Subject: pattern sewing machine for large panels

Hello,

We make industrial sewing machines and sell them to equipment suppliers, who set them into their lines for bags, straps and airbags. Several of them now ask for a programmable pattern sewing machine with a large field. We expect to build 200 a year. It is a middle-priced product: it has to be sound, but it can't carry luxuries.

It must sew any programmed lockstitch pattern within 600 x 400 mm, at up to 2,700 stitches a minute. Many seams have stitches of 3 mm, so please tell us what rate is left there. The work is up to 8 mm thick and weighs up to 2 kg with its template. It is loaded by hand, so the clamp should open at least 25 mm at the middle of the field.

The customers have 220 V single phase, 1,200 W a machine, and air at 5 bar. A machine may take 1.7 m of width and 1.8 m of depth, with its work surface 800 to 900 mm above the floor. It may weigh 320 kg, and two people must be able to roll it into place. The halls are full of lint.

It must take DP x 17 needles and the double-size oscillating shuttle set that we already stock, with its case and bobbin. The shuttle's rim is 52 mm across and 4 mm wide. A mechanic must be able to set the shuttle to the needle from above, without moving the head.

The operator's eyes and fingers need protection at the needle, and one button must stop every motor.

At this volume we can't pay for dies for large parts. Our fitters assemble by hand, a few machines at a time.

Regards

The designer's answer:

## What the field and the rate ask for

At 2,700 a minute a stitch lasts 60 / 2,700 = 22 ms, and the work may move only while the needle is out of it. So the moving mass decides the speed of long stitches. The shuttle's point must also pass within 0.1 mm of the needle at the right moment, though the two are driven from opposite sides of the work.

I design for work 10 mm thick and take 100 N to pierce it.

## What moves, and where the rails go

| Choice | Taken | Alternative | Why the alternative loses |
|---|---|---|---|
| Moving part | Clamp and work, about 33 kg with the motor's inertia | Head and bed, about 95 kg | The same 507 N gives 5 m/s² instead of 15 |
| Y rails | Beside the pillar, 188 mm apart | Outside the table | The carriage sweeps 1,384 mm, so the beam would grow from 830 mm to more than that, with rails beside the operator |
| Shuttle drive | Geared from the upper shaft | Its own motor | A lost step or a power cut lets needle and shuttle collide |
| Clamp opening | Tilts on two rear hinges | Lifts straight up | It needs vertical guides at both sides, which ride on the carriage |

Two long bars carry the X beam from the rails. At the rear end of the travel, the rear cross plate reaches y = 655, under the pillar's overhang. It stays 6 mm below that and 10 mm in front of the pillar's foot.

## One shaft for needle and shuttle

A 750 W servo (2.39 N m, 3,000 rpm) turns a 20 mm shaft directly. Piercing takes 100 N x 20 mm = 2 N m. Over the 660 mm between needle crank and shuttle eccentric that twists the shaft by only 0.06°.

The crank's 20 mm radius gives a needle stroke of 40 mm. The bare needle bar weighs 75 g and sees 2,130 m/s², which is 160 N, so the rod's upper eye runs on needles.

The shuttle has to swing about 219°. A plain rocker can't pass 180°, so an eccentric of 10 mm throw rocks a 17 mm arm, and a 54-tooth sector turns an 18-tooth pinion. I estimate 2.2 kN in the rod. Its small eye has 2 x 3.5 x 12 = 84 mm² of wall, hence 26 MPa on average. 7075 keeps the rod light, but the eye's fatigue, with notch and pressed-in bearing, must be worked out before release; it may need a thicker wall.

The shuttle is timed by turning the eccentric on the shaft, which a flat under its screws would prevent. So they bear on the round shaft, and must hold 2.2 kN x 10 mm = 22 N m at most. An M6 set screw tightened to 7 N m presses with 7 / (0.2 x 0.006) = 5.8 kN. With a friction of 0.12, at the tips and at the bore opposite, two screws would hold only 27 N m. The eccentric has three, 45° apart, which hold 5.4 x 0.12 x 5.8 kN x 10 mm = 38 N m.

## Feed

- **Y:** 2.39 N m x 3 x 0.9 / 12.73 mm = 507 N, three times that at peak. Two 25 mm belts pull the saddles, both driven by one cross shaft so that the beam stays square. At peak each belt takes about 760 N. At the shoulder of the shaft's 12 mm end that is, before pretension, 760 x 24.5 / 170 = 110 MPa in bending, so the shaft is 42CrMo4 with a 1.5 mm fillet. Its fatigue sum, with pretension, torque and notch, is still to be made.
- **X:** 1.27 N m x 3 x 0.9 / 15.92 mm = 215 N, through a belt inside the beam.

Rubber buffers meet their stops 2 mm beyond the field.

## Holding and opening

Each side has a 20 mm cylinder: 314 mm² x 0.5 MPa = 157 N. A bell crank turns this into 157 x 28 / 42 = 105 N on the frame's side bar, or about 82 N a side at the frame's middle. At peak the feed pulls 2 kg of work with 2 x 1,515 / 33 = 92 N. Whether friction holds that isn't shown; if a trial slips, the frame needs a grip lining. The opening swing uses 17 of the 25 mm stroke. The hinges can be set up to 10 mm higher, so that the frame lies flat on thick work.

The presser foot is narrow. It reaches 9.3 mm from the needle at its sole, and the side bar stands 10 mm away at the edge of the field. If the tolerances, not yet added up, exceed these 0.7 mm, the clamp frame must be wider.

## Pieces at 200 a year

| Pieces | Material | Process | What it asks of the shape |
|---|---|---|---|
| Bed, arm | Cast iron | Sand casting, milling | 1° draft, 3 mm stock on milled faces, cores for the hollow arm |
| Lid; take-up guard | A356 | Sand casting; investment casting | Drafted lid with bosses inside; cast form needs only drilled holes |
| Take-up, foot | 42CrMo4 | Investment casting | Only bores and seats are machined |
| Stand, table frame | S235 tube | Sawn, welded, powder coated | Square cuts |
| Table, clamp frame, plates | 304 | Laser; bent where needed | One thickness a piece |
| Covers, control box | DC01 | Laser, bending | Clinch nuts for the screws |
| Face plate, side cover, motor cover | ABS | Moulding | 2.5 to 3 mm walls; small enough for simple moulds |
| Beam | 6063 | Sawn from an extruded channel | Constant section, but not a stock one: the buyer must agree to a die, or it is milled |
| Carriage, bars, clamp arms | 6061 | Sawn or milled | Few set-ups |
| Rods, links, bushes | Bronze; 7075 for the long rod | Milled or turned | Both eyes finished in one set-up |
| Race; eccentric, sector | 100Cr6; 16MnCr5 | Turned or milled, hardened, ground | Reach for the wheel |

## Bought parts, cables, hoses and oil

Rails, belts, motors, drives, cylinders, valves, safety switch, touch panel, thread tensions and bobbin winder are bought. One drag chain takes the clamp's air hose and the cables from the board to the beam; a second takes the hose and the clamp valve's two cables on to the X carriage. The first one's lower run lies only 1 to 3 mm above the board and can sag as the beam goes back, so the board has a slot under it. The control box hangs under the board. Wicks from two tanks feed the links, gears and bushes.

The latching stop button drops a contactor that feeds all four motors, and cuts every valve and solenoid coil. The switch of the shuttle's cover lies in series with it and does the same. The clamp valve has a closed centre, so the clamp stays where it is.

## Building it and reaching the shuttle

1. Weld the stand; fit board, table frame and control box.
2. Build up the bed with shuttle drive and Y drive, then add arm and shaft. The pedestals are tightened after the shaft has drawn them into line, and the shuttle is timed to a needle before the lid goes on.
3. Set the head on the board; fit the table.
4. Add the beam unit, bars, clamp, covers and guards.

To set the gap between shuttle and needle, the mechanic removes the needle plate (four screws), slackens two bolts and slides the front hanger, with the race, by up to 0.5 mm each way. Two dowels in slots keep it in line. For the timing, the lid comes off (eight screws). With the needle at its top, the eccentric's three set screws face up; the mechanic slackens them, turns the eccentric, tightens them and checks the result with the hand wheel. Each degree changes by 0.17 mm how far the needle has risen when the point meets it. A line scribed across eccentric and shaft marks the setting. For deeper work, table and clamp frame come off and the head tilts back 30° until a gas spring latches.

## Check against the brief

| Target | Verdict |
|---|---|
| Field 600 x 400 mm | Met: travels are 600 and 400 mm |
| 2,700 stitches a minute | The motor's 3,000 rpm allow it; its torque with the shuttle's swing is to be worked out, and may ask for a larger flywheel; to be tested |
| Rate at 3 mm stitches | Estimated along Y, on thin work: 1,300 a minute on long seams, 1,900 for a few stitches; less on 8 mm work, yet to be calculated; to be tested |
| Work 8 mm, 2 kg | Thickness met, 10 mm; the feed with 2 kg is to be tested |
| Opening 25 mm at mid-field | Met: 30 mm, or 27 with the hinges set for 10 mm work |
| 220 V, 1,200 W | The three servos add up to 1,900 W, but the feed works in bursts; mean draw to be tested; above 1,200 W the controller must slow the feed |
| Air at 5 bar | Each clamp cylinder gives 157 N at a full 5 bar; losses before it are to be measured, and may ask for a larger bore |
| 1.7 x 1.8 m | Met: about 1.51 x 1.59 m |
| Surface 800 to 900 mm | Met: 850 mm |
| 320 kg | 285 kg estimated; to be weighed |
| Rolling into place | Four castors, two braked; they hang 1 mm clear once the feet are down. To be tested |
| Needle and shuttle set | Met on the sizes given: 2.05 mm bore for the 2 mm shank, race 52.06 x 4.08 mm for the 52 x 4 mm rim; case and bobbin to be tried from stock |
| Shuttle set from above | Met: the gap to the needle at the front hanger, the timing at the eccentric under the lid |
| Lint | Sealed middle bearings on the main shaft and covered belts; the control box's fan still needs a filter; to be tested |
| Guards, stop button | Eye guard, finger guard, shuttle cover with switch and stop circuit fitted; to be tested |
| Middle price | Not costed; quotes are needed |

Weak spots that stay open (the buyer must be asked about hinges and bobbin):

- The tilting clamp opens only about 7 mm at the rear of its window. It may lift only at the loading place; elsewhere it could meet foot or guards, so the controller must block it there.
- The hinges are set by hand for each thickness of work.
- The foot's stepper needs about 0.9 of its torque at top rate on the thickest work, and it runs without feedback. It must give way to a stronger one with an encoder.
- The 12 mm lower shaft winds up by about 2° at 8 N m (8 x 0.70 / 163 rad). Shuttle timing must be checked at full speed, and the shaft thickened if it drifts.
- Friction alone holds the eccentric, and below 22 / (5.4 x 5.8 x 10) = 0.07 it slips; if oil brings it that low, a clamping hub is needed. If it slipped, needle and shuttle could collide, so its scribed line must be checked after the first run at full speed.
- The bobbin lies about 480 mm in from the table's front lip, and is reached from under the table.

One hazard I don't accept: a start during a bobbin change could catch the hand in shuttle or knife. So a 2 mm steel plate closes the bed in front of them. It hangs on two pins, and its tongue latches in a safety switch with 30 N; pulling it off opens the stop circuit. Putting it back starts nothing, since the controller closes the contactor again only on a command at the panel. The feed may have to home again after each change. The shaft's run-on after a stop has to be measured: if a hand could reach the shuttle before it stands still, the cover needs a lock as well.

design.py (build123d, millimetres) builds the pieces and their assembly, and ends with product, the parts list, where each made piece names the folder of its shop programs. Its other words: bodies: what moves as one, the first standing still; joins: how the copies of a body hold; joints: a tree, each at 0 in the pose drawn; stops: copies that meet at the end of a range; loops: pins that close a linkage; couples: gears, screws, belts and cables; springs: their two ends; cables: drawn only; order: each copy with the way it comes from, and how far; show: about six seconds of the product at work; yearly: how many are made in a year; spec: the ratings, loads, sizes and flows of such a product; drives: what moves each axis; tools: tool points with their payload. Part 1 of 8:

FILE: design.py
"""Programmable pattern sewing machine: field 600 x 400, 2,700 stitches a minute.

X runs to the right, Y back along the arm, Z up. The stand is dimensioned from the floor; everything above the board is
dimensioned from the needle hole in the table top, and its heights are called H.
"""
import math
from functools import cache
from itertools import accumulate

from build123d import *


RIGHT, LEFT, BACK, FRONT, UP, DOWN = (1, 0, 0), (-1, 0, 0), (0, 1, 0), (0, -1, 0), (0, 0, 1), (0, 0, -1)
SIDES = (1, -1)
CUT = Mode.SUBTRACT

# ISO metric screws
PITCH = {3: 0.5, 4: 0.7, 5: 0.8, 6: 1, 8: 1.25, 10: 1.5, 14: 2, 16: 2}
CORE = {3: 2.5, 4: 3.3, 5: 4.2, 6: 5, 8: 6.8, 10: 8.5, 14: 12.1, 16: 14}
CLEAR = {3: 3.4, 4: 4.5, 5: 5.5, 6: 6.6, 8: 9, 10: 11}
CAP_HEAD = {3: 5.5, 4: 7, 5: 8.5, 6: 10, 8: 13, 10: 16}
HEX_KEY = {3: 2.5, 4: 3, 5: 4, 6: 5, 8: 6, 10: 8}
COUNTERBORE = {3: 6.5, 4: 8, 5: 9.5, 6: 11, 10: 18}
ACROSS_FLATS = {8: 13, 10: 16, 14: 21, 16: 24, 22: 27}
HEX_HEAD, NUT, THIN_NUT = {8: 5.3, 10: 6.4}, {8: 6.8, 16: 14.8}, {14: 7, 16: 8, 22: 8}
CLINCH = {3: (4.2, 6.3, 1.5), 4: (5.4, 7.9, 2)}  # self-clinching nuts: hole, body, height
KEY = {12: (4, 1.5), 14: (5, 2), 17: (5, 2)}  # DIN 6885, by shaft: width, and how far it stands proud
SUNK_HEAD = {size: round(2.24 * size + 0.04, 2) for size in (3, 4, 5)}  # ISO 10642
WASHER = {5: (5.3, 10, 1), 6: (6.4, 12, 1.6), 8: (8.4, 16, 1.6), 16: (17, 30, 3)}
SPRING_WASHER = {6: (6.1, 11.8, 1.6), 10: (10.2, 18.1, 2.2)}  # DIN 127 B
RUN = 0.04  # play of a running fit, taken off the shaft
PRESS, PIN_PRESS = 0.03, 0.02  # interference of a bush or a made pin, and of a dowel pin in its reamed hole
DOWEL_FLOAT, DOWEL_DEEP = 1.5, 12  # the second dowel of a pair stands in a slot that is so much longer than wide
SEAT, SMALL_SEAT = 0.02, 0.01  # of a bearing in its seat (N7, M7)
BUSH_CLOSING = 0.02  # a bush is reamed so much over size, and closes by it when it is pressed in
CUPS = {7: (11, 9), 8: (12, 8), 12: (18, 12), 16: (22, 16), 45: (52, 12)}  # drawn-cup needle bearings, DIN 618, by journal: seat and width
OIL_HOLE = 2
END_CHAMFER, FLAT = 1, 1  # the lead-in of the main shafts, and the depth of the flats under their set screws

# Sewing field, and where the frame stands in it
FIELD_X, FIELD_Y = 600, 400
POSE_X, POSE_Y = -38, 20

# Stand
TUBE, TUBE_WIDE, TUBE_WALL, TUBE_RADIUS = 40, 80, 3, 4.5
RAIL_X, RAIL_Z, RAIL_FRONT, RAIL_LENGTH = 568, 100, 28, 1054
POST_X, POST_Y, POST_LENGTH = (RAIL_X, 270), (255, 855), 500
POST_BOLT_Z = (480, 528)
TIE_Z = (520, 230)  # front, rear
UPPER_RAIL_Z = 555
FOOT_INSET, FOOT_BUSH_D, FOOT_BELL = 20, 24, 46
CASTER_PLATE, CASTER_X, CASTER_HOLES = (130, 80, 8), 548, 56
CASTER_WHEEL_SIZE, CASTER_TRAIL, CASTER_DROP, CASTER_SWIVEL = (63, 32), 42, 39.5, (0, -90, -90, -90)
RISER = (10, 70, 225)
BEARER_Z = 700
BOARD_X, BOARD_Y, BOARD_TOP, BOARD_THICK, BOARD_CORNER, EDGE_BAND = (-680, 808), (-68, 903), 760, 40, 33, 1.5
BOARD_BOLT_X, SLEEVE_D = 420, 14
THREAD_STAND_AT, CABLE_HOLE_AT = (680, 680), (-320, 775)
STRUT_X, STRUT_Y, STRUT_LOW_Z, STRUT_WIDTH, STRUT_SHEET, STRUT_LEAN = -62, 335, 256, 28, 2.5, 45
SWITCH_AT, SWITCH_SIZE = (660, -66), (86, 62, 38)

# Table
TABLE_TOP, TABLE_THICK = 850, 3
TABLE_HALF, TABLE_FRONT, TABLE_BACK = 686, -466, 496
FRONT_LIP, FRONT_LIP_ANGLE, FRONT_LIP_HALF = 24, 40, 657
SIDE_LIP, SIDE_LIP_ANGLE, SIDE_LIP_Y = 15, 60, (-440, 462)
LIP_HOLE_X = [side * (62 + 107 * k) for side in SIDES for k in range(5)]
TABLE_TUBE, TABLE_TUBE_X, TABLE_TUBE_FRONT, TABLE_TUBE_BACK = 30, 545, -350, 490
TABLE_TUBE_WALL, TABLE_TUBE_RADIUS = 4, 6
OUTRIGGER_Y, OUTRIGGER_POST_X = 170, 660
TABLE_POST_XY = [(side * x, y) for side in SIDES for x, y in ((TABLE_TUBE_X, -45), (TABLE_TUBE_X, 460), (OUTRIGGER_POST_X, OUTRIGGER_Y))]
SIDE_SCREW_Y, FRONT_SCREW_X = (-350, -225, -100, 25, 415), (-490, -380, -160, -50, 50, 160, 380, 490)
PLATE_HALF, PLATE_Y = 50, (-45, 55)

# Bed
STOCK, DRAFT = 3, 1  # machining allowance and draft of the castings
BED_BOTTOM, BED_FLOOR, BED_DECK = -84, -76, -20
NOSE_HALF, NOSE_INSIDE, NOSE_SCREW_X = 53, 39, 45
BED_HALF, BED_INSIDE, BED_Y = 108, 82, (498, 1097)
HINGE_Y, HINGE_H, PAD_Y = BOARD_Y[1], -70, (100, 450)
HANGER_Y, HANGER_SEAT, HANGER_SECTION, HANGER_HALF, HANGER_BOLT_X, HANGER_DOWEL_X = (32, 380), -54, (20, 30), 35, 16, 26
HANGER_SLIDE = 0.5  # a hanger slides so much each way along the shaft; the front one carries the race, and sets the point to the needle
GEAR_BRACKET_Y, GEAR_BRACKET_SECTION, GEAR_BRACKET_X, GEAR_BRACKET_BOLT_X, GEAR_BRACKET_BOLT_Y = 747, (38, 33), (-72, 28), (-63, 18), 11
STRUT_EYE_H = -60

# Shuttle drive. The shaft turns clockwise, seen from the front. The point swings 219 degrees, and passes 0.05 to 0.1 behind
# the needle, 1 above its eye, when it has risen by 2. This timing is set by turning the eccentric on the upper shaft.
LOWER_H, LOWER_D, LOWER_Y, LOWER_BUSH_D = -38, 12, (8, 745), 16
MODULE, PINION_TEETH, SECTOR_TEETH, GEAR_WIDTH, BACKLASH, SECTOR_SPAN = 1.25, 18, 54, 10, 0.08, 47
GEAR_BACK = 727
ROCKER = (-MODULE * (PINION_TEETH + SECTOR_TEETH) / 2, LOWER_H)
THROW, ECCENTRIC_LEAD, ROCKER_ARM, CRANK_ROD, ECCENTRIC_D, ROCKER_D, ROD_PIN_D = 10, 15, 17, 235, 45, 16, 12  # the rod bears 2.2 kN to and fro
ROD_WIDTH, BIG_END_PRESS = CUPS[ECCENTRIC_D][1], 0.05  # the cup's seat in light metal is R6
PINION_PIN_Z, DRIVER_PIN_Z = GEAR_WIDTH + 6, 4.5  # the cross pins bear 8 N m to and fro
RACE_D, RACE_BORE, RACE_Y, RACE_SCREW_X = 64, 52, (0.6, 22), 29
SHUTTLE_RIM, SHUTTLE_PLAY = 4, 0.08  # between the race's ground shoulder and the ring
RACE_GROOVE, THREAD_WAY = SHUTTLE_RIM + SHUTTLE_PLAY, (22, 12)  # the loop goes round the shuttle through this way: its width and depth
SHUTTLE_POINT, SHUTTLE_BEAK, SHUTTLE_SPAN, DRIVER_GAP = -112, 17, 200, 0.5  # degrees; the gap, at each horn, adds up to 0.4 mm
FINGER_ANGLE, FINGER_NOTCH = 130, 4  # the bobbin case's finger lies in a notch of the ring, with room for the thread each side
KNIFE_PIVOT, KNIFE_TAIL, KNIFE_THICK, KNIFE_STROKE = (-14, 34), 13, 1.2, 8
KNIFE_CYLINDER_SIZE, KNIFE_ROD_PIN = (20, 32, 20), 11.9
SOLENOID, SOLENOID_NOSE, SOLENOID_PIN = (18, 32, 16), 26, 13.9
SHUTTLE_COVER_X, SHUTTLE_COVER_H, COVER_PIN_AT = (-70, 68), (-82, -5), (45, -68)  # it closes the bed in front of the shuttle; its right end is the grip
SHUTTLE_SWITCH_SIZE, SHUTTLE_SWITCH_H, SWITCH_TONGUE, TONGUE_FOOT = (60, 30, 22), -40, (14, 2.5, 22), (10, 38, 2)
TONGUE_WINDOW, TONGUE_WINDOW_Y, LATCH_DEEP = (10, 4), -29, 0.6  # the switch's latch catches in the tongue's window

# Arm
SHAFT_H, SHAFT_D, SHAFT_Y = 195, 20, (33, 742)
HEAD_Y, HEAD_BOTTOM, HEAD_TOP, HEAD_FLOOR, HEAD_WALL_Y = (-24, 78), 85, 255, 100, 58
HEAD_HALF, CHEEK_HALF, CHIN_HALF, CHEEK_H = 47, 42, 37, (150, 166)
ARM_HALF, ARM_KEEL_HALF, ARM_CREASE, ARM_KEEL, ARM_WALL = 45, 26, (180, 170), (133, 124), 8
SEAM_H, LID_TOP = 236, 251
PILLAR_HALF, PILLAR_Y, PILLAR_WALL, THROAT_H = 68, (590, 780), 10, 94
FOOT_FRONT, FOOT_FLANGE_Y, FOOT_BOLT_X, FOOT_BOLT_Y = 665, (635, 810), 48, (649, 796)
FRONT_BEARING_Y, REAR_BEARING_Y, PEDESTAL_Y = 60, 676, (270, 480)
PEDESTAL_SEAT, PEDESTAL_SIZE, PEDESTAL_BOLT_X = 171, (62, 14, 48), 25
FLYWHEEL_Y, ECCENTRIC_Y, COUPLING_Y, WINDER_WHEEL_Y = 650, 716.5, 767, 153  # their backs
WINDER_Y, WINDER_TYRE, WINDER_RUN_R = 122, (26.4, 5), 21  # the tyre runs on the wheel's face at this radius, 0.2 pressed in
HEAD_TANK_Y, HEAD_TANK_H, WICK_HOLE_AT = (226, 296), 226, (-10, 225)
HAND_WHEEL_SIZE, SERVO_TAIL = (70, 26), 12
LID_SCREW_XY = [(side * x, y) for side in SIDES for x, y in ((35, 110), (35, 380), (56, 620), (56, 750))]
FACE_FRONT, MOTOR_COVER_BACK, MOULDED_WALL = -45, 923, 3
SIDE_COVER_X, SIDE_COVER_Y, SIDE_COVER_H = -114, (-27, 60), (120, 246)

# Needle and take-up
NEEDLE_CRANK, NEEDLE_ROD, BAR_D, BAR_BUSH_D, BAR_BOTTOM, BAR_LENGTH, NEEDLE_OUT = 20, 60, 8, 13, 55, 190, 35
BAR_VENT_DOWN = 7  # so far under the top, the air over the needle bar leaves through the top bush and the head, behind the face plate
TAKE_UP_CRANK, TAKE_UP_LEAD, TAKE_UP_ARM, ANCHOR_LINK, TAKE_UP_EYE = 14.5, 35, 26, 34, (36, -53)
ANCHOR = (-27, SHAFT_H + 26)
ROD_BACK, LEVER_BACK, LINK_BACK, CRANK_BACK, LINK_THICK = 15, 25, 30.5, 46, 5
GUIDE_Y, GUIDE_TOP, GUIDE_BOLT_X, GUIDEWAY_DEEP = (17, 29), 162, (-10.5, 9.5), 8.5

# Middle foot
FOOT_BAR_AT, FOOT_H, FOOT_BAR_H, FOOT_CHEEK = (-20, -2), 13, (54, 258), (9, 3)
FOOT_SHANK_X, FOOT_SHANK_D, FOOT_CUP = -7.5, 3.2, (6, 3, 2)  # the shank stands clear of the clamp at the edge of the field
ADJUSTER_THREAD, ADJUSTER_NECK = 27, (11, 4)  # the thread reaches through a lock nut into the head; diameter and width of its relief
NEEDLE_HOLE, HOLE_GUIDE = 2.2, (6, 8)  # the hardened guide in the needle plate: its body and its sunk head
HOP_THROW, HOP_D, HOP_ROD, FOOT_LEVER, HEIGHT_CRANK, HEIGHT_ANGLE = 4, 34, 62, 58, 44, -20
HEIGHT_RANGE = (-22, 26)  # degrees of the stepper: 22 mm at the foot
STEPPER_AT, STEPPER_FACE, STEPPER_HOLES, STEPPER_LENGTH = (-80, 153), 32, 47.14, 54  # NEMA 23
HEIGHT_LOBE = 12.5  # it meets the home sensor with the foot at its highest
WIPER_PIVOT, WIPER_X, WIPER_LENGTH, WIPER_PARK, WIPER_SWING = (11, 70), 6, 54.5, 46, 78  # it carries the thread 18 past the needle

# Thread devices. A bent wire is a list of moves: a straight length, a twist, and a bend by an angle on a radius.
TENSION_RELEASE, TENSION_DISC_Z, TENSION_DISC_THICK, TENSION_KNOB_Z, PRE_TENSION_Z = 0.8, 11, 0.8, 22, (8, 17)
HOOK_WIRE, HOOK_EYE_R = 1.6, 2.9
HOOK_MOVES = [(3.5, 0, 180, HOOK_EYE_R), (3.5, 90, 90, 2.5), (10.5, 180, 185, 2.5), (6, 0, 0, 0)]
FINGER_WIRE, HAIRPIN_R, FINGER_GUARD_X, FINGER_GUARD_Y = 2.5, 3.4, (-8, 5), -16
FINGER_GUARD_MOVES = [(17, 0, 180, HAIRPIN_R), (17, 90, 90, 3), (31, 90, 90, 3), (4, -90, 90, 4), (20, 0, 90, 4), (20, 0, 0, 0)]  # the lift forks pass under it on the thickest work

# Panel and guards
PANEL_SIZE, SCREEN_SIZE, PANEL_TILT, PANEL_X, PANEL_UP = (184, 132, 28), (132, 82), 21, -104, 122
PANEL_BRACKET_X, PANEL_BRACKET_Y, BRACKET_SHEET = (-166, -34), 6, 3
EYE_GUARD_X, EYE_GUARD_Y, EYE_GUARD_H, EYE_GUARD_THICK = (-28, 28), -110, (48, 94), 2
EYE_CLAMP_X, EYE_CLAMP_HIGH, EYE_CLAMP_THICK = (-4, 24), 20, 1.5
EYE_HINGE, EYE_SHOULDER, EYE_ARM_WIDE, EYE_BAR_THICK, EYE_SWING = (-40, -62), 25, 12, 8, 90
EYE_BRACKET_X, EYE_BRACKET_WIDE, EYE_BRACKET_SHEET = -32, 10, 5
TAKE_UP_GUARD_THICK = 6

# Feed: HTD 5M belts; guideways of sizes 20 and 15
BELT_PITCH, BELT_WIDTH, MOTOR_BELT_WIDTH, BELT_BACK, PITCH_LINE = 5, 25, 15, 1.7, 0.57
SMALL_PULLEY_TEETH, BIG_PULLEY_TEETH, Y_PULLEY_TEETH, X_PULLEY_TEETH, PULLEY_RIM, PULLEY_HUB = 18, 54, 16, 20, 2, 8
Y_RAIL_X, Y_RAIL_Y, Y_BLOCK_Y, Y_BLOCK_HOLES, Y_BLOCK_HIGH = 94, (506, 1076), (771, 851), (32, 36), 30
Y_BELT_X, Y_IDLER_Y, CROSS_SHAFT_Y, CROSS_SHAFT_H, CROSS_SHAFT_D = 136.5, 521, 1036, -38, 17
CROSS_END_D, CROSS_END_LENGTH, CROSS_END_FILLET, CROSS_BEARING_D = 12, 39, 1.5, 30  # the ends are turned down for the Y pulleys
Y_MOTOR_AT, Y_MOTOR_SEAT, MOTOR_BRACKET_SHEET = (-36, 925.5, -24), -75, 5
IDLER_PLATE, IDLER_PLATE_BOLT_Y, BELT_TAKE_UP = (90, 24, 10), (26, 64), 2.5  # slots let each belt's span be set by so much each way
BUFFER_SIZE, Y_STOP_Y = (12, 10), (492, 1082)  # the buffers meet these faces 2 beyond the field
STOP_LUG_X, STOP_LUG_H, STOP_BLOCK_X, STOP_BLOCK_SIZE = (66, 90), -6, 91, (24, 14, 45)  # the front stops lie under the table, since the beam passes over them
Y_STRIKER_THICK, Y_STRIKER_BUFFER, X_STRIKER_X, X_STRIKER_SIZE, X_BUFFER_AT = 8, (-16.5, -23), 98, (10, 20, 16), (333, 16)
SERVO_FLANGE, SERVO_PILOT, SERVO_CIRCLE, SERVO_SHAFT, SERVO_LENGTH = 80, 70, 90, 19, 105  # 750 W servo flange
Y_BAR_SECTION, Y_BAR_Y, CROSS_PLATE, CROSS_PLATE_Y = (40, 22), (343, 900), (228, 50, 10), (374, 450)
Y_RIB_SECTION, Y_RIB_Y = (12, 30), (430, 885)  # under each Y bar
SADDLE_SIZE, SADDLE_Y, Y_CLAMP_ROWS = (46, 158, 46), sum(Y_BLOCK_Y) / 2, (12, 38)
BEAM_HALF, BEAM_Y, BEAM_H, BEAM_WEB, BEAM_TOP, BEAM_END_THICK = 415, (345, 407), (8, 56), 10, 5, 5
X_AXIS_H, X_DRIVE_X, X_IDLER_X = 32, -360, 360  # pulleys
IDLER_COVER_X, IDLER_COVER_SIZE, IDLER_COVER_HOLES = 348, (36, BEAM_Y[1] - BEAM_Y[0], 1), 20
X_RAIL_HALF, X_BLOCK_X, X_BLOCK_HOLES, X_BLOCK_HIGH = 400, 60, 26, 24
CARRIAGE_HALF, CARRIAGE_THICK, CARRIAGE_H = 392, 20, (7, 50)
CARRIAGE_STEP_X, CARRIAGE_END_THICK, HOSE_CLIP_X = 325, 10, (-7, 36, 250)
COVER_TOP, COVER_CREASE_X, COVER_SIDE_X, COVER_SLOPE, COVER_BOTTOM, COVER_Y, COVER_SHEET = 90, 145, 172, 54, -75, (592, 1100), 2
COVER_SCREW_X, COVER_SCREW_Y, STANDOFF_Y, STANDOFF_H = 124, (625, 760, 895, 1000), (630, 780, 985), -66
BELT_GUARD_HALF, BELT_GUARD_Y, BELT_GUARD_TOP, BELT_SKIRT_FRONT, BELT_SKIRT_TOP = 164, (907, 1102), -25, 500, -12

# Clamp
FRAME_SIZE, FRAME_WINDOW, FRAME_THICK, FEED_PLATE_THICK, FEED_PLATE_GAP = (648, 476), (620, 440), 4, 1.2, 0.2
FRAME_Y, WINDOW_Y = POSE_Y - 10, POSE_Y - 12  # the frame tilts up on two hinges at its back; the controller lifts it only at the loading place, with the needle in the middle of the field
CLAMP_ARM_X, CLAMP_ARM_WIDTH, CLAMP_ARM_TIP, CLAMP_ARM_H = 338, 25, 32, (8, 33)
LIFT_PIVOT, LIFT_TOP, LIFT_NOSE, LIFT_SWING = (112, 21), (107, 49), (70, 25.5), 35  # the bell crank's three pins; its swing lifts the middle of the frame by 30
LIFT_THICK, LIFT_WIDE, LIFT_PIN_D, LIFT_PLAY, LIFT_SLOT_Y, LIFT_NOTCH_Y = 8, 16, 8, 0.3, (58, 130), (64, 80)
CYLINDER_PIVOT_Y, CYLINDER_EYE, CYLINDER_PORTS, PORT_SEAT, ELBOW_RISE = 290, 16, (22, 85), 11, 30  # ISO 6432, bore 20
SIDE_BAR_FRONT, SIDE_BAR_SIZE, SIDE_BAR_SCREW_Y = -152, 14, (-130, -20, 90, 200)
FORK_Y, FORK_FOOT, FORK_SCREW_Y = (24, 54, 84), 8, (31, 45)
FRAME_HINGE_SIZE, FRAME_HINGE_H, FRAME_HINGE_SCREW_H, SIDE_PLAY = (16, 20), (6, 58), (32, 43), 0.1
THICKEST_WORK = 10  # a slot lets each hinge be set so much higher, so that the frame lies flat on the work

# Drag chains: the angle by which each link turns from the one before, from the moving end on
CHAIN_PITCH, CHAIN_Y, CHAIN_START = 25, 292, (POSE_X - 378, 53)
CHAIN_TURNS = [180, 0, 0, -4, -22, -28, -28, -28, -28, -27, -17, -7] + [0] * 13
Y_CHAIN_X, Y_CHAIN_START_Y = -195, 445
Y_CHAIN_TURNS = [0] * 6 + [-13, -26, -26, -26, -26, -26, -25, -11] + [0] * 5
Y_CHAIN_SLOT = (44, 790)  # in the board, where the lower run may sag: its width, and how far back it reaches

# Control box
BOX_X, BOX_Y, BOX_BOTTOM, BOX_SHEET = (-525, -275), (380, 730), 530, 2
PCB_SIZE, PCB_HOLES, PCB_AT, PCB_STANDOFF = (100, 70, 1.6), (90, 60), (-62, -120), 10


# ---------------------------------------------------------------- places


def at(point, way=UP, x=None):
    """A place whose z axis points along way."""
    return Plane(origin=point, x_dir=x or (RIGHT if way[0] == 0 else BACK), z_dir=way).location


def facing(way, points):
    return [at(point, way) for point in points]


def below(places, depth):
    return [place * Pos(0, 0, -depth) for place in places]


def on_each(parents, places):
    return [parent * place for parent in parents for place in places]


def seen_from(parent, places):
    return [parent.inverse() * place for place in places]


def polar(centre, radius, angle):
    return centre[0] + radius * math.cos(math.radians(angle)), centre[1] + radius * math.sin(math.radians(angle))


def heading(start, end):
    return math.degrees(math.atan2(end[1] - start[1], end[0] - start[0]))


def meet(a, reach_a, b, reach_b, side):
    """Where links from a and from b meet: left (1) or right (-1) of the line from a to b."""
    span = math.dist(a, b)
    return polar(a, reach_a, heading(a, b) + side * math.degrees(math.acos((reach_a**2 + span**2 - reach_b**2) / (2 * reach_a * span))))


def upright(pivot, y, angle=0):
    """For a piece that turns about Y: its back at y, its z axis to the front."""
    return at((pivot[0], y, pivot[1]), FRONT) * Rot(0, 0, angle)


def square(side):
    return [(a * side / 2, b * side / 2) for a in SIDES for b in SIDES]


def chain_pins(start, angles):
    return list(accumulate(angles, lambda pin, angle: polar(pin, CHAIN_PITCH, angle), initial=start))


def pitch_radius(teeth):
    return teeth * BELT_PITCH / math.tau


TOP = Pos(0, 0, TABLE_TOP)  # the needle hole
CARRIAGE = TOP * Pos(POSE_X, 0, 0)
SHAFT, LOWER = (0, SHAFT_H), (0, LOWER_H)
BOARD_H, BOARD_UNDER = BOARD_TOP - TABLE_TOP, BOARD_TOP - BOARD_THICK
POST_FOOT = RAIL_Z + TUBE / 2
Y_BELT_INSIDE, X_BELT_INSIDE = (pitch_radius(teeth) - PITCH_LINE for teeth in (Y_PULLEY_TEETH, X_PULLEY_TEETH))
X_BELT_Y = sum(BEAM_Y) / 2
CARRIAGE_BACK = BEAM_Y[0] - X_BLOCK_HIGH
CARRIAGE_FRONT, ARM_SEAT = CARRIAGE_BACK - CARRIAGE_THICK, CARRIAGE_BACK - CARRIAGE_END_THICK
Y_BAR_TOP = BEAM_H[1] + Y_BAR_SECTION[1]
FRAME_H = FEED_PLATE_GAP + FEED_PLATE_THICK
SIDE_BAR_X, SIDE_BAR_H = (FRAME_SIZE[0] - SIDE_BAR_SIZE) / 2, FRAME_H + FRAME_THICK
FRAME_HINGE = (CARRIAGE_FRONT - FRAME_HINGE_SIZE[1] / 2, SIDE_BAR_H + SIDE_BAR_SIZE / 2)
CYLINDER_H = LIFT_TOP[1]

# The linkages with the needle at the top of its stroke
NEEDLE_PIN = polar(SHAFT, NEEDLE_CRANK, 90)
BAR_PIN = (0, NEEDLE_PIN[1] - NEEDLE_ROD)
TAKE_UP_PIN = polar(SHAFT, TAKE_UP_CRANK, 90 + TAKE_UP_LEAD)
TAKE_UP_KNEE = meet(TAKE_UP_PIN, TAKE_UP_ARM, ANCHOR, ANCHOR_LINK, -1)
HOP_CENTRE = polar(SHAFT, HOP_THROW, 90)
FULCRUM = polar(STEPPER_AT, HEIGHT_CRANK, HEIGHT_ANGLE)
HOP_PIN = meet(FULCRUM, FOOT_LEVER, HOP_CENTRE, HOP_ROD, -1)
FOOT_PIN = (FOOT_BAR_AT[0], FULCRUM[1] + (FOOT_BAR_AT[0] - FULCRUM[0]) * math.tan(math.radians(heading(FULCRUM, HOP_PIN))))
ECCENTRIC_CENTRE = polar(SHAFT, THROW, 90 - ECCENTRIC_LEAD)
ROCKER_PIN = meet(ROCKER, ROCKER_ARM, ECCENTRIC_CENTRE, CRANK_ROD, -1)
ROCKER_ANGLE = heading(ROCKER, ROCKER_PIN)
PINION_ANGLE = math.remainder(180 / PINION_TEETH - ROCKER_ANGLE * SECTOR_TEETH / PINION_TEETH, 360 / PINION_TEETH)
SHUTTLE_THROAT = SHUTTLE_POINT + SHUTTLE_BEAK
DRIVER_ANGLE = SHUTTLE_THROAT + SHUTTLE_SPAN / 2 + 180
KNIFE_SWING = 2 * math.degrees(math.atan(KNIFE_STROKE / 2 / KNIFE_TAIL))
CHAIN_ANGLES, Y_CHAIN_ANGLES = list(accumulate(CHAIN_TURNS)), list(accumulate(Y_CHAIN_TURNS))
CHAIN_PINS = chain_pins(CHAIN_START, CHAIN_ANGLES)
CHAIN_HOLDER_H = Y_BAR_TOP + CROSS_PLATE[2]
ANCHOR_RISE = CHAIN_PINS[-1][1] - CHAIN_HOLDER_H - 3  # of a chain's last pin over what its end link stands on
Y_CHAIN_PINS = chain_pins((Y_CHAIN_START_Y, BOARD_H + ANCHOR_RISE - chain_pins((0, 0), Y_CHAIN_ANGLES)[-1][1]), Y_CHAIN_ANGLES)
FOOT_SPRING_H = (FOOT_PIN[1] + 7, HEAD_TOP - 20)


# ---------------------------------------------------------------- features


def block(x, y, z, mode=Mode.ADD):
    """A box between two values on each axis."""
    with Locations((min(x), min(y), min(z))):
        Box(abs(x[1] - x[0]), abs(y[1] - y[0]), abs(z[1] - z[0]), align=Align.MIN, mode=mode)


def both(half):
    return -half, half


def around(centre, size):
    return centre - size / 2, centre + size / 2


def boss(d, height, places=(Pos(),)):
    with Locations(*places):
        Cylinder(d / 2, height, align=(Align.CENTER, Align.CENTER, Align.MIN))


def bore(d, depth, places):
    with Locations(*places):
        Cylinder(d / 2, depth, align=(Align.CENTER, Align.CENTER, Align.MAX), mode=CUT)


def tap(size, depth, places):
    """A blind tapped hole, with the drilled run-out under it."""
    bore(size, depth, places)
    bore(CORE[size], depth + 3 * PITCH[size], places)


def slots(d, depth, places, travel=2 * BELT_TAKE_UP):
    """For the screws of a piece that is set by sliding; they lie along each place's x axis."""
    with BuildSketch() as slot:
        SlotCenterToCenter(travel, d)
    for place in places:
        extrude(place * slot.sketch, -depth, mode=CUT)


def dowel_seats(d, depth, hole, slot):
    """A hole for one dowel, and for the other a slot that points at it."""
    bore(d, depth, [hole])
    with BuildSketch(Plane(slot.position, hole.position - slot.position, slot.z_axis.direction)) as mouth:
        SlotCenterToCenter(DOWEL_FLOAT, d + RUN / 2)
    extrude(mouth.sketch, -depth, mode=CUT)


def counterbore(size, sunk, grip, places):
    """For a cap screw whose head bears at each place."""
    bore(CLEAR[size], grip, places)
    bore(COUNTERBORE[size], sunk, below(places, -sunk))


def cored(d, height, places):
    """A moulded hole that widens upward from each place."""
    with Locations(*places):
        Cone(d / 2, d / 2 + height / 80, height, align=(Align.CENTER, Align.CENTER, Align.MIN), mode=CUT)


def countersink(size, depth, places):
    """For an ISO 10642 head."""
    head = SUNK_HEAD[size]
    bore(CLEAR[size], depth, places)
    with Locations(*places):
        Cone(CLEAR[size] / 2, head / 2, (head - CLEAR[size]) / 2, align=(Align.CENTER, Align.CENTER, Align.MAX), mode=CUT)


def outline(*corners, plane=Plane.XY):
    """A sketch through corners (x, y) or (x, y, radius)."""
    with BuildSketch() as sketch:
        Polygon(*[corner[:2] for corner in corners], align=None)
        for x, y, radius in (corner for corner in corners if len(corner) == 3):
            fillet(sketch.vertices().sort_by_distance((x, y, 0))[0], radius)
    return plane * sketch.sketch


def mirrored(*corners):
    """The corners of the right half, from the bottom up, and those of the left half."""
    return *corners, *[(-corner[0], *corner[1:]) for corner in reversed(corners) if corner[0]]


def turned(*steps):
    """Revolves a profile of (diameter, z) or (diameter, z, radius) corners about Z."""
    revolve(outline(*[(d / 2, *rest) for d, *rest in steps], plane=Plane.XZ), Axis.Z)


def link(length, first, second, shank):
    """The sketch of a link along X, with an eye at each end."""
    with BuildSketch() as sketch:
        Circle(first / 2)
        with Locations((length, 0)):
            Circle(second / 2)
        Rectangle(length, shank, align=(Align.MIN, Align.CENTER))
        fillet([v for v in sketch.vertices() if abs(abs(v.Y) - shank / 2) < 1e-6 and 0 < v.X < length], 4.5)
    return sketch.sketch


def sector(inner, outer, start, span):
    """The sketch of part of a ring."""
    with BuildSketch() as sketch:
        Circle(outer)
        if inner:
            Circle(inner, mode=CUT)
        Polygon((0, 0), *[polar((0, 0), 2 * outer, start + span * k / 4) for k in range(5)], align=None, mode=Mode.INTERSECT)
    return sketch.sketch


def bent(thick, radius, start, angle, legs, turns):
    """The section of a bent sheet: straight legs, with a bend of the inside radius between each two. Start lies in the middle of the sheet."""
    point, mid = start, radius + thick / 2
    with BuildSketch() as sketch:
        for leg, turn in zip(legs, [*turns, 0]):
            with Locations(Location(point, angle)):
                Rectangle(leg, thick, align=(Align.MIN, Align.CENTER))
            point = polar(point, leg, angle)
            if turn:
                inward = angle + math.copysign(90, turn)
                centre = polar(point, mid, inward)
                with Locations(centre):
                    add(sector(radius, radius + thick, inward + 180 + min(turn, 0), abs(turn)))
                point, angle = polar(centre, mid, inward + 180 + turn), angle + turn
    return sketch.sketch


def wire(d, start, moves):
    """Round wire that leaves a place along its z axis, and bends toward its x axis."""
    here = start
    with BuildLine() as path:
        for length, twist, angle, radius in moves:
            ahead = here * Pos(0, 0, length) * Rot(0, 0, twist)
            Line(here.position, ahead.position)
            middle, here = (ahead * Pos(radius, 0, 0) * Rot(0, turn, 0) * Pos(-radius, 0, 0) for turn in (angle / 2, angle))
            if angle:
                ThreePointArc(ahead.position, middle.position, here.position)
    with BuildSketch(Plane(start)) as section:
        Circle(d / 2)
    sweep(section.sketch, path.wire())


def tube(width, height, length, wall=TUBE_WALL, radius=TUBE_RADIUS):
    """A length of box tube along Z, from 0."""
    extrude(outline(*[(a * width / 2, b * height / 2, radius) for a, b in ((1, 1), (-1, 1), (-1, -1), (1, -1))]), length)
    extrude(outline(*[(a * (width / 2 - wall), b * (height / 2 - wall), radius - wall) for a, b in ((1, 1), (-1, 1), (-1, -1), (1, -1))]), length, mode=CUT)


def pad(x, y, radius, plane=Plane.XY):
    """The sketch of a rectangle with round corners."""
    (x0, x1), (y0, y1) = sorted(x), sorted(y)
    return outline((x0, y0, radius), (x1, y0, radius), (x1, y1, radius), (x0, y1, radius), plane=plane)


def gear(teeth):
    """The sketch of an involute spur gear, 20 degrees, with a tooth on X."""
    pitch = MODULE * teeth / 2
    base, tip, root = pitch * math.cos(math.radians(20)), pitch + MODULE, pitch - 1.25 * MODULE

    def half(radius):
        roll = lambda r: math.sqrt(max((r / base) ** 2 - 1, 0)) - math.acos(min(base / r, 1))
        return math.degrees((math.pi * MODULE / 2 - BACKLASH) / (2 * pitch) + roll(pitch) - roll(radius))

    radii = [max(base, root) + (tip - max(base, root)) * k / 4 for k in range(5)]
    with BuildSketch() as sketch:
        with BuildLine():
            for k in range(teeth):
                point = lambda radius, side, k=k: polar((0, 0), radius, 360 * k / teeth + side * half(radius))
                for side in SIDES:
                    Spline([point(radius, side) for radius in radii])
                    if root < base:
                        Line(point(root, side), point(base, side))
                RadiusArc(point(tip, -1), point(tip, 1), -tip)
                RadiusArc(point(root, 1), point(root, -1, k + 1), -root)
        make_face()
    return sketch.sketch


def round_bar(d, length):
    """A round bar along Z, with a lead-in at both ends."""
    turned((0, 0), (d - 2 * END_CHAMFER, 0), (d, END_CHAMFER), (d, length - END_CHAMFER), (d - 2 * END_CHAMFER, length), (0, length))


def hexagon(flats, z=0):
    with BuildSketch(level(z)) as sketch:
        RegularPolygon(flats / 2, 6, major_radius=False)
    return sketch.sketch


def across_x(x):
    return Plane.YZ.offset(x)


def across_y(y):
    """Seen from the front; it extrudes toward the front."""
    return Plane.XZ.offset(-y)


def level(z):
    return Plane.XY.offset(z)


# ---------------------------------------------------------------- stand, board and table

SIDE_RAILS = [at((side * RAIL_X, RAIL_FRONT, RAIL_Z), BACK) for side in SIDES]
FEET = [Pos(side * RAIL_X, RAIL_FRONT + y, 0) for side in SIDES for y in (FOOT_INSET, RAIL_LENGTH - FOOT_INSET)]
RAIL_CAPS = [at((side * RAIL_X, RAIL_FRONT + y, RAIL_Z), way) for side in SIDES for y, way in ((0, FRONT), (RAIL_LENGTH, BACK))]
POSTS = [Pos(side * x, y, POST_FOOT) * Rot(0, 0, 90 - 90 * side) for side in SIDES for x in POST_X for y in POST_Y]
POST_BOLTS = facing(RIGHT, [(TUBE / 2, 0, z - POST_FOOT) for z in POST_BOLT_Z])
RISER_IN_POST = Pos(TUBE / 2 - TUBE_WALL - RISER[0] / 2, 0, BEARER_Z - TUBE / 2 - POST_FOOT)
CASTER_PLATES = [Pos(side * CASTER_X, y, RAIL_Z - TUBE / 2 - CASTER_PLATE[2]) * Rot(0, 0, 90 - 90 * side) for side in SIDES for y in POST_Y]
CASTERS = [Pos(place.position) * Rot(0, 0, swivel) for place, swivel in zip(CASTER_PLATES, CASTER_SWIVEL)]
CASTER_SCREWS = facing(DOWN, [(x, y, -3) for x, y in square(CASTER_HOLES)])
BEARERS = [at((-RAIL_X - TUBE / 2, y, BEARER_Z), RIGHT) for y in POST_Y]
BOARD = Pos(0, 0, BOARD_TOP)
BOARD_BOLTS = facing(UP, [(side * BOARD_BOLT_X, y, BOARD_TOP) for side in SIDES for y in POST_Y])
TABLE_POSTS = [Pos(x, y, BOARD_TOP) for x, y in TABLE_POST_XY]
TABLE_POST_BOLTS = facing(DOWN, [(x, y, BOARD_UNDER) for x, y in TABLE_POST_XY])
TABLE_TUBE_Z = TABLE_TOP - TABLE_THICK - TABLE_TUBE / 2
TABLE_SIDE_TUBES = [at((side * TABLE_TUBE_X, TABLE_TUBE_FRONT - TABLE_TUBE / 2, TABLE_TUBE_Z), BACK) for side in SIDES]
TABLE_FRONT_TUBE = at((TABLE_TUBE / 2 - TABLE_TUBE_X, TABLE_TUBE_FRONT, TABLE_TUBE_Z), RIGHT)
OUTRIGGERS = [at((side * (TABLE_TUBE_X + TABLE_TUBE / 2), OUTRIGGER_Y, TABLE_TUBE_Z), (side, 0, 0)) for side in SIDES]
TABLE_SIDE_SCREWS = facing(UP, [(side * TABLE_TUBE_X, y, 0) for side in SIDES for y in SIDE_SCREW_Y])
TABLE_FRONT_SCREWS = facing(UP, [(x, TABLE_TUBE_FRONT, 0) for x in FRONT_SCREW_X])
TABLE_BED_SCREWS = facing(UP, [(side * NOSE_SCREW_X, y, 0) for side in SIDES for y in (150, 440)])
HINGE_BLOCKS = [Pos(side * (BED_HALF + 7), HINGE_Y, BOARD_TOP) for side in SIDES]
HINGE_SCREWS = facing(UP, [(0, y, 30) for y in (-54, -24)])
STRUT_BRACKETS = [Pos(STRUT_X, STRUT_Y, BOARD_UNDER) * Rot(0, 0, 90 - 90 * side) for side in SIDES]
STRUT_SCREWS = facing(DOWN, [(32, y, -STRUT_SHEET) for y in both(20)])
SWITCH = Pos(*SWITCH_AT, BOARD_UNDER)
SWITCH_SCREWS = facing(DOWN, [(side * 50, 40, -3) for side in SIDES])
BOX = Pos(sum(BOX_X) / 2, sum(BOX_Y) / 2, BOX_BOTTOM)
BOX_SIZE = (BOX_X[1] - BOX_X[0], BOX_Y[1] - BOX_Y[0], BOARD_UNDER - BOX_BOTTOM)
BOX_HANG_SCREWS = facing(DOWN, [(a * 95, b * (BOX_SIZE[1] / 2 + 16), BOX_SIZE[2] - BOX_SHEET) for a in SIDES for b in SIDES])
REGULATOR = Pos(-630, 620, BOARD_UNDER)
REGULATOR_SCREWS = facing(DOWN, [(0, side * 44, -3) for side in SIDES])
KNIFE_VALVE = Pos(-630, 735, BOARD_UNDER)
KNIFE_VALVE_SCREWS = facing(DOWN, [(side * 20, 0, -3) for side in SIDES])
CABLE_CLIPS = [Pos(x, 60, BOARD_UNDER) for x in (-200, 150, 480)]
CABLE_CLIP_SCREW, CABLE_CLIP_DROP = at((0, 13, -1.5), DOWN), 5.6
WOOD_SCREWS = (on_each(STRUT_BRACKETS, STRUT_SCREWS) + on_each([SWITCH], SWITCH_SCREWS) + on_each([BOX], BOX_HANG_SCREWS) + on_each([REGULATOR], REGULATOR_SCREWS)
               + on_each([KNIFE_VALVE], KNIFE_VALVE_SCREWS) + on_each(CABLE_CLIPS, [CABLE_CLIP_SCREW]))
STAND_EARTH = at((-350, POST_Y[1] - TUBE_WIDE / 2, BEARER_Z), FRONT)
ANCHOR_HOLES = facing(BACK, [(x, 3 - ANCHOR_RISE, 0) for x in (22, 34)])  # in a drag chain's end link
Y_CHAIN_ANCHOR = at((Y_CHAIN_X, *Y_CHAIN_PINS[-1]), LEFT, FRONT)
Y_ANCHOR_SCREWS = on_each([TOP * Y_CHAIN_ANCHOR], ANCHOR_HOLES)


def make_side_rail():
    with BuildPart() as rail:
        tube(TUBE, TUBE, RAIL_LENGTH)
        bore(FOOT_BUSH_D + 0.1, TUBE, facing(FRONT, [(0, -TUBE / 2, z) for z in (FOOT_INSET, RAIL_LENGTH - FOOT_INSET)]))
    return rail.part


def make_cross_rail():
    with BuildPart() as rail:
        tube(TUBE_WIDE, TUBE, 2 * RAIL_X - TUBE)
    return rail.part


def make_tie_bar():
    with BuildPart() as bar:
        tube(TUBE_WIDE, TUBE, 2 * POST_X[1] - TUBE)
    return bar.part


def make_upper_rail():
    with BuildPart() as rail:
        tube(TUBE, TUBE, POST_Y[1] - POST_Y[0] - TUBE_WIDE)
    return rail.part


def make_post():
    with BuildPart() as post:
        tube(TUBE, TUBE_WIDE, POST_LENGTH)
        bore(CLEAR[10], TUBE_WALL, POST_BOLTS)
    return post.part


def make_rail_cap():
    with BuildPart() as cap:
        extrude(pad(both(TUBE / 2), both(TUBE / 2), TUBE_RADIUS), TUBE_WALL)
    return cap.part


def make_foot_bush():
    with BuildPart() as bush:
        turned((16, 0), (FOOT_BUSH_D - 1, 0), (FOOT_BUSH_D, 0.5), (FOOT_BUSH_D, TUBE + 0.5), (FOOT_BUSH_D - 1, TUBE + 1), (16, TUBE + 1))  # M16
    return bush.part


def make_caster_plate():
    length, width, thick = CASTER_PLATE
    outer = RAIL_X + TUBE / 2 - CASTER_X - 2
    with BuildPart() as plate:
        extrude(pad((outer - length, outer), both(width / 2), 5), thick)
        bore(6, thick, below(CASTER_SCREWS, 3))
    return plate.part


def make_riser():
    thick, width, length = RISER
    with BuildPart() as riser:
        block(both(thick / 2), both(width / 2), (-length, 0))
        bore(10, thick, below(seen_from(RISER_IN_POST, POST_BOLTS), TUBE_WALL))
    return riser.part


def make_bearer():
    with BuildPart() as bearer:
        tube(TUBE_WIDE, TUBE, 2 * RAIL_X + TUBE)
        bore(SLEEVE_D + 0.2, TUBE, below(seen_from(BEARERS[0], BOARD_BOLTS[::2]), BOARD_THICK))
        bore(4, TUBE_WALL, seen_from(BEARERS[1], [STAND_EARTH]))
    return bearer.part


def make_bearer_sleeve():
    with BuildPart() as sleeve:  # keeps the bolt from crushing the tube
        turned((CLEAR[8], 0), (SLEEVE_D, 0), (SLEEVE_D, TUBE), (CLEAR[8], TUBE))
    return sleeve.part


def make_board():
    with BuildPart() as board:
        extrude(pad(BOARD_X, BOARD_Y, BOARD_CORNER), -BOARD_THICK)
        bore(CLEAR[8], BOARD_THICK, seen_from(BOARD, BOARD_BOLTS + TABLE_POST_BOLTS))
        bore(40, BOARD_THICK, [Pos(CABLE_HOLE_AT)])
        extrude(pad(around(STRUT_X, 36), (STRUT_Y - 20, STRUT_Y + STRUT_LEAN + 20), 12), -BOARD_THICK, mode=CUT)  # the gas spring leans back in it
        extrude(pad(around(Y_CHAIN_X, Y_CHAIN_SLOT[0]), (Y_CHAIN_PINS[-1][0] - 6, Y_CHAIN_SLOT[1]), 6), -BOARD_THICK, mode=CUT)
        bore(18, BOARD_THICK, [Pos(THREAD_STAND_AT)])
        bore(5, BOARD_THICK, [Pos(polar(THREAD_STAND_AT, 31, angle)) for angle in (0, 180)])
        bore(3.5, 25, seen_from(BOARD, [at((place.position.X, place.position.Y, BOARD_UNDER), DOWN) for place in WOOD_SCREWS]))
        bore(3.5, 32, below(seen_from(BOARD, on_each(HINGE_BLOCKS, HINGE_SCREWS)), 30))
        bore(3, 20, below(seen_from(BOARD, Y_ANCHOR_SCREWS), 3))
    return board.part


def make_hinge_block():
    with BuildPart() as hinge:  # with table and clamp frame off, the head tilts back 30 degrees on these
        block(both(6), (-66, 10), (0, 30))
        bore(10.2, 12, [at((6, 0, HINGE_H - BOARD_H), RIGHT)])
        countersink(5, 30, HINGE_SCREWS)
    return hinge.part


def make_strut_bracket():
    thick, drop, half = STRUT_SHEET, BOARD_UNDER - STRUT_LOW_Z + 16, STRUT_WIDTH / 2
    with BuildPart() as bracket:  # one of the two cheeks that hold the gas spring
        extrude(across_y(30) * bent(thick, thick, (half - thick / 2, -drop), 90, [drop - 2 * thick, 25], [-90]), 60, dir=FRONT)
        extrude(outline(*mirrored((16, -drop, 4), (30, -4 * thick), (30, 0)), plane=across_x(0)), 60, dir=RIGHT, mode=Mode.INTERSECT)
        bore(CLEAR[8], thick, [at((half, 0, STRUT_LOW_Z - BOARD_UNDER), RIGHT)])
        bore(CLEAR[5], thick, STRUT_SCREWS)
    return bracket.part


def make_table():
    thick = TABLE_THICK
    with BuildPart() as table:
        with BuildSketch(level(-thick)):
            add(outline(*mirrored((FRONT_LIP_HALF, TABLE_FRONT), (FRONT_LIP_HALF + 4, SIDE_LIP_Y[0] - 4, 16), (TABLE_HALF, SIDE_LIP_Y[0]), (TABLE_HALF, TABLE_BACK, 30))))
            add(pad(both(PLATE_HALF + 0.3), (PLATE_Y[0] - 0.3, PLATE_Y[1] + 0.3), 4.3), mode=CUT)
        extrude(amount=thick)
        extrude(across_x(-FRONT_LIP_HALF) * bent(thick, 4, (TABLE_FRONT + 1, -thick / 2), 180, [1, FRONT_LIP], [FRONT_LIP_ANGLE]), 2 * FRONT_LIP_HALF, dir=RIGHT)
        for side in SIDES:
            lip = bent(thick, 4, (side * (TABLE_HALF - 1), -thick / 2), 90 - 90 * side, [1, SIDE_LIP], [-side * SIDE_LIP_ANGLE])
            extrude(across_y(SIDE_LIP_Y[0]) * lip, SIDE_LIP_Y[1] - SIDE_LIP_Y[0], dir=BACK)
        lip = Pos(0, TABLE_FRONT, -thick - 4) * Rot(FRONT_LIP_ANGLE, 0, 0)
        bore(7, thick, [lip * Pos(x, -FRONT_LIP / 2 - 2, thick + 4) for x in LIP_HOLE_X])
        countersink(4, thick, TABLE_SIDE_SCREWS + TABLE_FRONT_SCREWS + TABLE_BED_SCREWS)
    return table.part


def make_table_side_tube():
    with BuildPart() as side:
        tube(TABLE_TUBE, TABLE_TUBE, TABLE_TUBE_BACK - TABLE_TUBE_FRONT + TABLE_TUBE / 2, TABLE_TUBE_WALL, TABLE_TUBE_RADIUS)
        bore(4, TABLE_TUBE_WALL, below(seen_from(TABLE_SIDE_TUBES[0], on_each([TOP], TABLE_SIDE_SCREWS[: len(SIDE_SCREW_Y)])), TABLE_THICK))
    return side.part


def make_table_front_tube():
    with BuildPart() as front:
        tube(TABLE_TUBE, TABLE_TUBE, 2 * TABLE_TUBE_X - TABLE_TUBE, TABLE_TUBE_WALL, TABLE_TUBE_RADIUS)
        bore(4, TABLE_TUBE_WALL, below(seen_from(TABLE_FRONT_TUBE, on_each([TOP], TABLE_FRONT_SCREWS)), TABLE_THICK))
    return front.part


def make_outrigger():
    with BuildPart() as outrigger:
        tube(TABLE_TUBE, TABLE_TUBE, OUTRIGGER_POST_X - TABLE_TUBE_X, TABLE_TUBE_WALL, TABLE_TUBE_RADIUS)
    return outrigger.part


def make_table_post():
    with BuildPart() as post:
        block(both(12.5), both(12.5), (0, TABLE_TUBE_Z - TABLE_TUBE / 2 - BOARD_TOP))
        tap(8, 22, [at((0, 0, 0), DOWN)])
    return post.part


# ---------------------------------------------------------------- bed, shuttle and trimmer

HANGERS = [Pos(0, y, HANGER_SEAT) for y in HANGER_Y]
HANGER_GRIP = HANGER_SECTION[1] - 6.5
HANGER_BOLTS = facing(UP, [(side * HANGER_BOLT_X, 0, HANGER_GRIP) for side in SIDES])

GEAR_BRACKET = Pos(0, GEAR_BRACKET_Y, HANGER_SEAT)
GEAR_BRACKET_BOLTS = facing(UP, [(x, y, HANGER_GRIP) for x in GEAR_BRACKET_BOLT_X for y in both(GEAR_BRACKET_BOLT_Y)])
HANGER_DOWELS, GEAR_BRACKET_DOWELS = [Pos(side * HANGER_DOWEL_X, 0) for side in SIDES], [Pos(x, 0) for x in GEAR_BRACKET_BOLT_X]
LOWER_DOWELS = on_each(HANGERS, HANGER_DOWELS) + on_each([GEAR_BRACKET], GEAR_BRACKET_DOWELS)  # reamed in one set-up, they put the three bearings in line
GEAR_BRACKET_FRONT, GEAR_BRACKET_BACK = around(GEAR_BRACKET_Y, GEAR_BRACKET_SECTION[0])
LOWER_BOLTS = on_each(HANGERS, HANGER_BOLTS) + on_each([GEAR_BRACKET], GEAR_BRACKET_BOLTS)
LOWER_BUSHES = [upright(LOWER, y + HANGER_SECTION[0] / 2) for y in HANGER_Y]
LOWER_COLLARS = [*[upright(LOWER, HANGER_Y[1] + y) for y in (20.05, -10.55)], upright(ROCKER, GEAR_BRACKET_BACK + 10.05)]
ROCKER_BEARINGS = [upright(ROCKER, y) for y in (GEAR_BRACKET_FRONT + 0.5 + CUPS[ROCKER_D][1], GEAR_BRACKET_BACK - 0.5)]
PINION_BEARING = upright(LOWER, GEAR_BRACKET_FRONT + 0.5 + CUPS[LOWER_D][1])
RACE = upright(LOWER, RACE_Y[1])
RACE_SCREWS = facing(FRONT, [(side * RACE_SCREW_X, RACE_Y[0] - 3, LOWER_H) for side in SIDES])
DRIVER = upright(LOWER, RACE_Y[1] - 3, DRIVER_ANGLE)
PINION = upright(LOWER, GEAR_BACK, PINION_ANGLE)
LOWER_SHAFT = upright(LOWER, LOWER_Y[1], PINION_ANGLE)
PINION_PIN, DRIVER_PIN = at((0, 0, PINION_PIN_Z), BACK), at((0, 0, DRIVER_PIN_Z), BACK)
SHAFT_PINS = seen_from(LOWER_SHAFT, [PINION * PINION_PIN, DRIVER * DRIVER_PIN])
PLATE_SCREWS = facing(UP, [(side * NOSE_SCREW_X - side, y, 0) for side in SIDES for y in (-30, 42)])
ARM_BOLT_GRIP = 22
ARM_BOLTS = facing(DOWN, [(side * FOOT_BOLT_X, y, BED_DECK - ARM_BOLT_GRIP) for side in SIDES for y in FOOT_BOLT_Y])
ARM_DOWELS = facing(UP, [(side * 26, y, BED_DECK) for side, y in zip(SIDES, FOOT_BOLT_Y)])
Y_RAILS = [Pos(side * Y_RAIL_X, sum(Y_RAIL_Y) / 2, BED_DECK) for side in SIDES]
Y_RAIL_SCREWS = facing(UP, [(0, 60 * k - 275, 9) for k in range(10)])
KNIFE_H = -TABLE_THICK - 1.02 - KNIFE_THICK
WAVE_GAP, KNIFE_SLEEVE_HEAD = 0.7, 2.2  # a wave washer presses the moving knife on the fixed one
KNIFE_CYLINDER = Pos(KNIFE_PIVOT[0] - KNIFE_TAIL, KNIFE_PIVOT[1] - KNIFE_STROKE / 2 + SOLENOID_NOSE, -26)
KNIFE_CYLINDER_SCREWS = facing(UP, [(side * 6.5, KNIFE_CYLINDER_SIZE[1] + 5, 2) for side in SIDES])
SOLENOID_SCREWS = facing(UP, [(side * 3.5, SOLENOID[1] + 5, 2) for side in SIDES])
FIXED_KNIFE_SCREWS = facing(DOWN, [(x, -8, -TABLE_THICK - 1) for x in (-22, -31)])
Y_MOTOR_SCREWS = [at((Y_MOTOR_AT[0] + x, Y_MOTOR_AT[1] + side * 52, Y_MOTOR_SEAT + MOTOR_BRACKET_SHEET), UP, BACK) for x in (20, 48) for side in SIDES]
BED_SEAT_X = BED_HALF - 4  # spot faces in the side walls
IDLER_PLATES = [at((side * BED_SEAT_X, Y_IDLER_Y, CROSS_SHAFT_H), (side, 0, 0)) for side in SIDES]
IDLER_PLATE_BOLTS = facing(UP, [(y, 0, IDLER_PLATE[2]) for y in IDLER_PLATE_BOLT_Y])
IDLER_SEATS = below(IDLER_PLATES, -IDLER_PLATE[2])
IDLER_FLAT_Y, IDLER_FLAT_H = (BED_Y[0] - 12, Y_IDLER_Y + IDLER_PLATE[0]), (CROSS_SHAFT_H - 15, BED_DECK + 12)
CROSS_SHAFT_SEATS = [at((side * (BED_HALF - 9), CROSS_SHAFT_Y, CROSS_SHAFT_H), (side, 0, 0)) for side in SIDES]
STANDOFF_SEATS = [at((side * BED_SEAT_X, y, STANDOFF_H), (side, 0, 0)) for side in SIDES for y in STANDOFF_Y]
HINGE_PINS = [at((side * (BED_HALF - 18), HINGE_Y, HINGE_H), (side, 0, 0)) for side in SIDES]
STRUT_SEAT = at((3 - NOSE_HALF, STRUT_Y, STRUT_EYE_H), LEFT)
DRAINS = facing(UP, [(x, y, BED_FLOOR) for x, y in ((0, 200), (0, 320), (-55, 580), (55, 580), (55, 1050), (-60, 850))])  # for oil
Y_SENSOR = Pos(-52, 521, BED_DECK) * Rot(0, 0, -90)  # it senses the side of the striker and of the front block
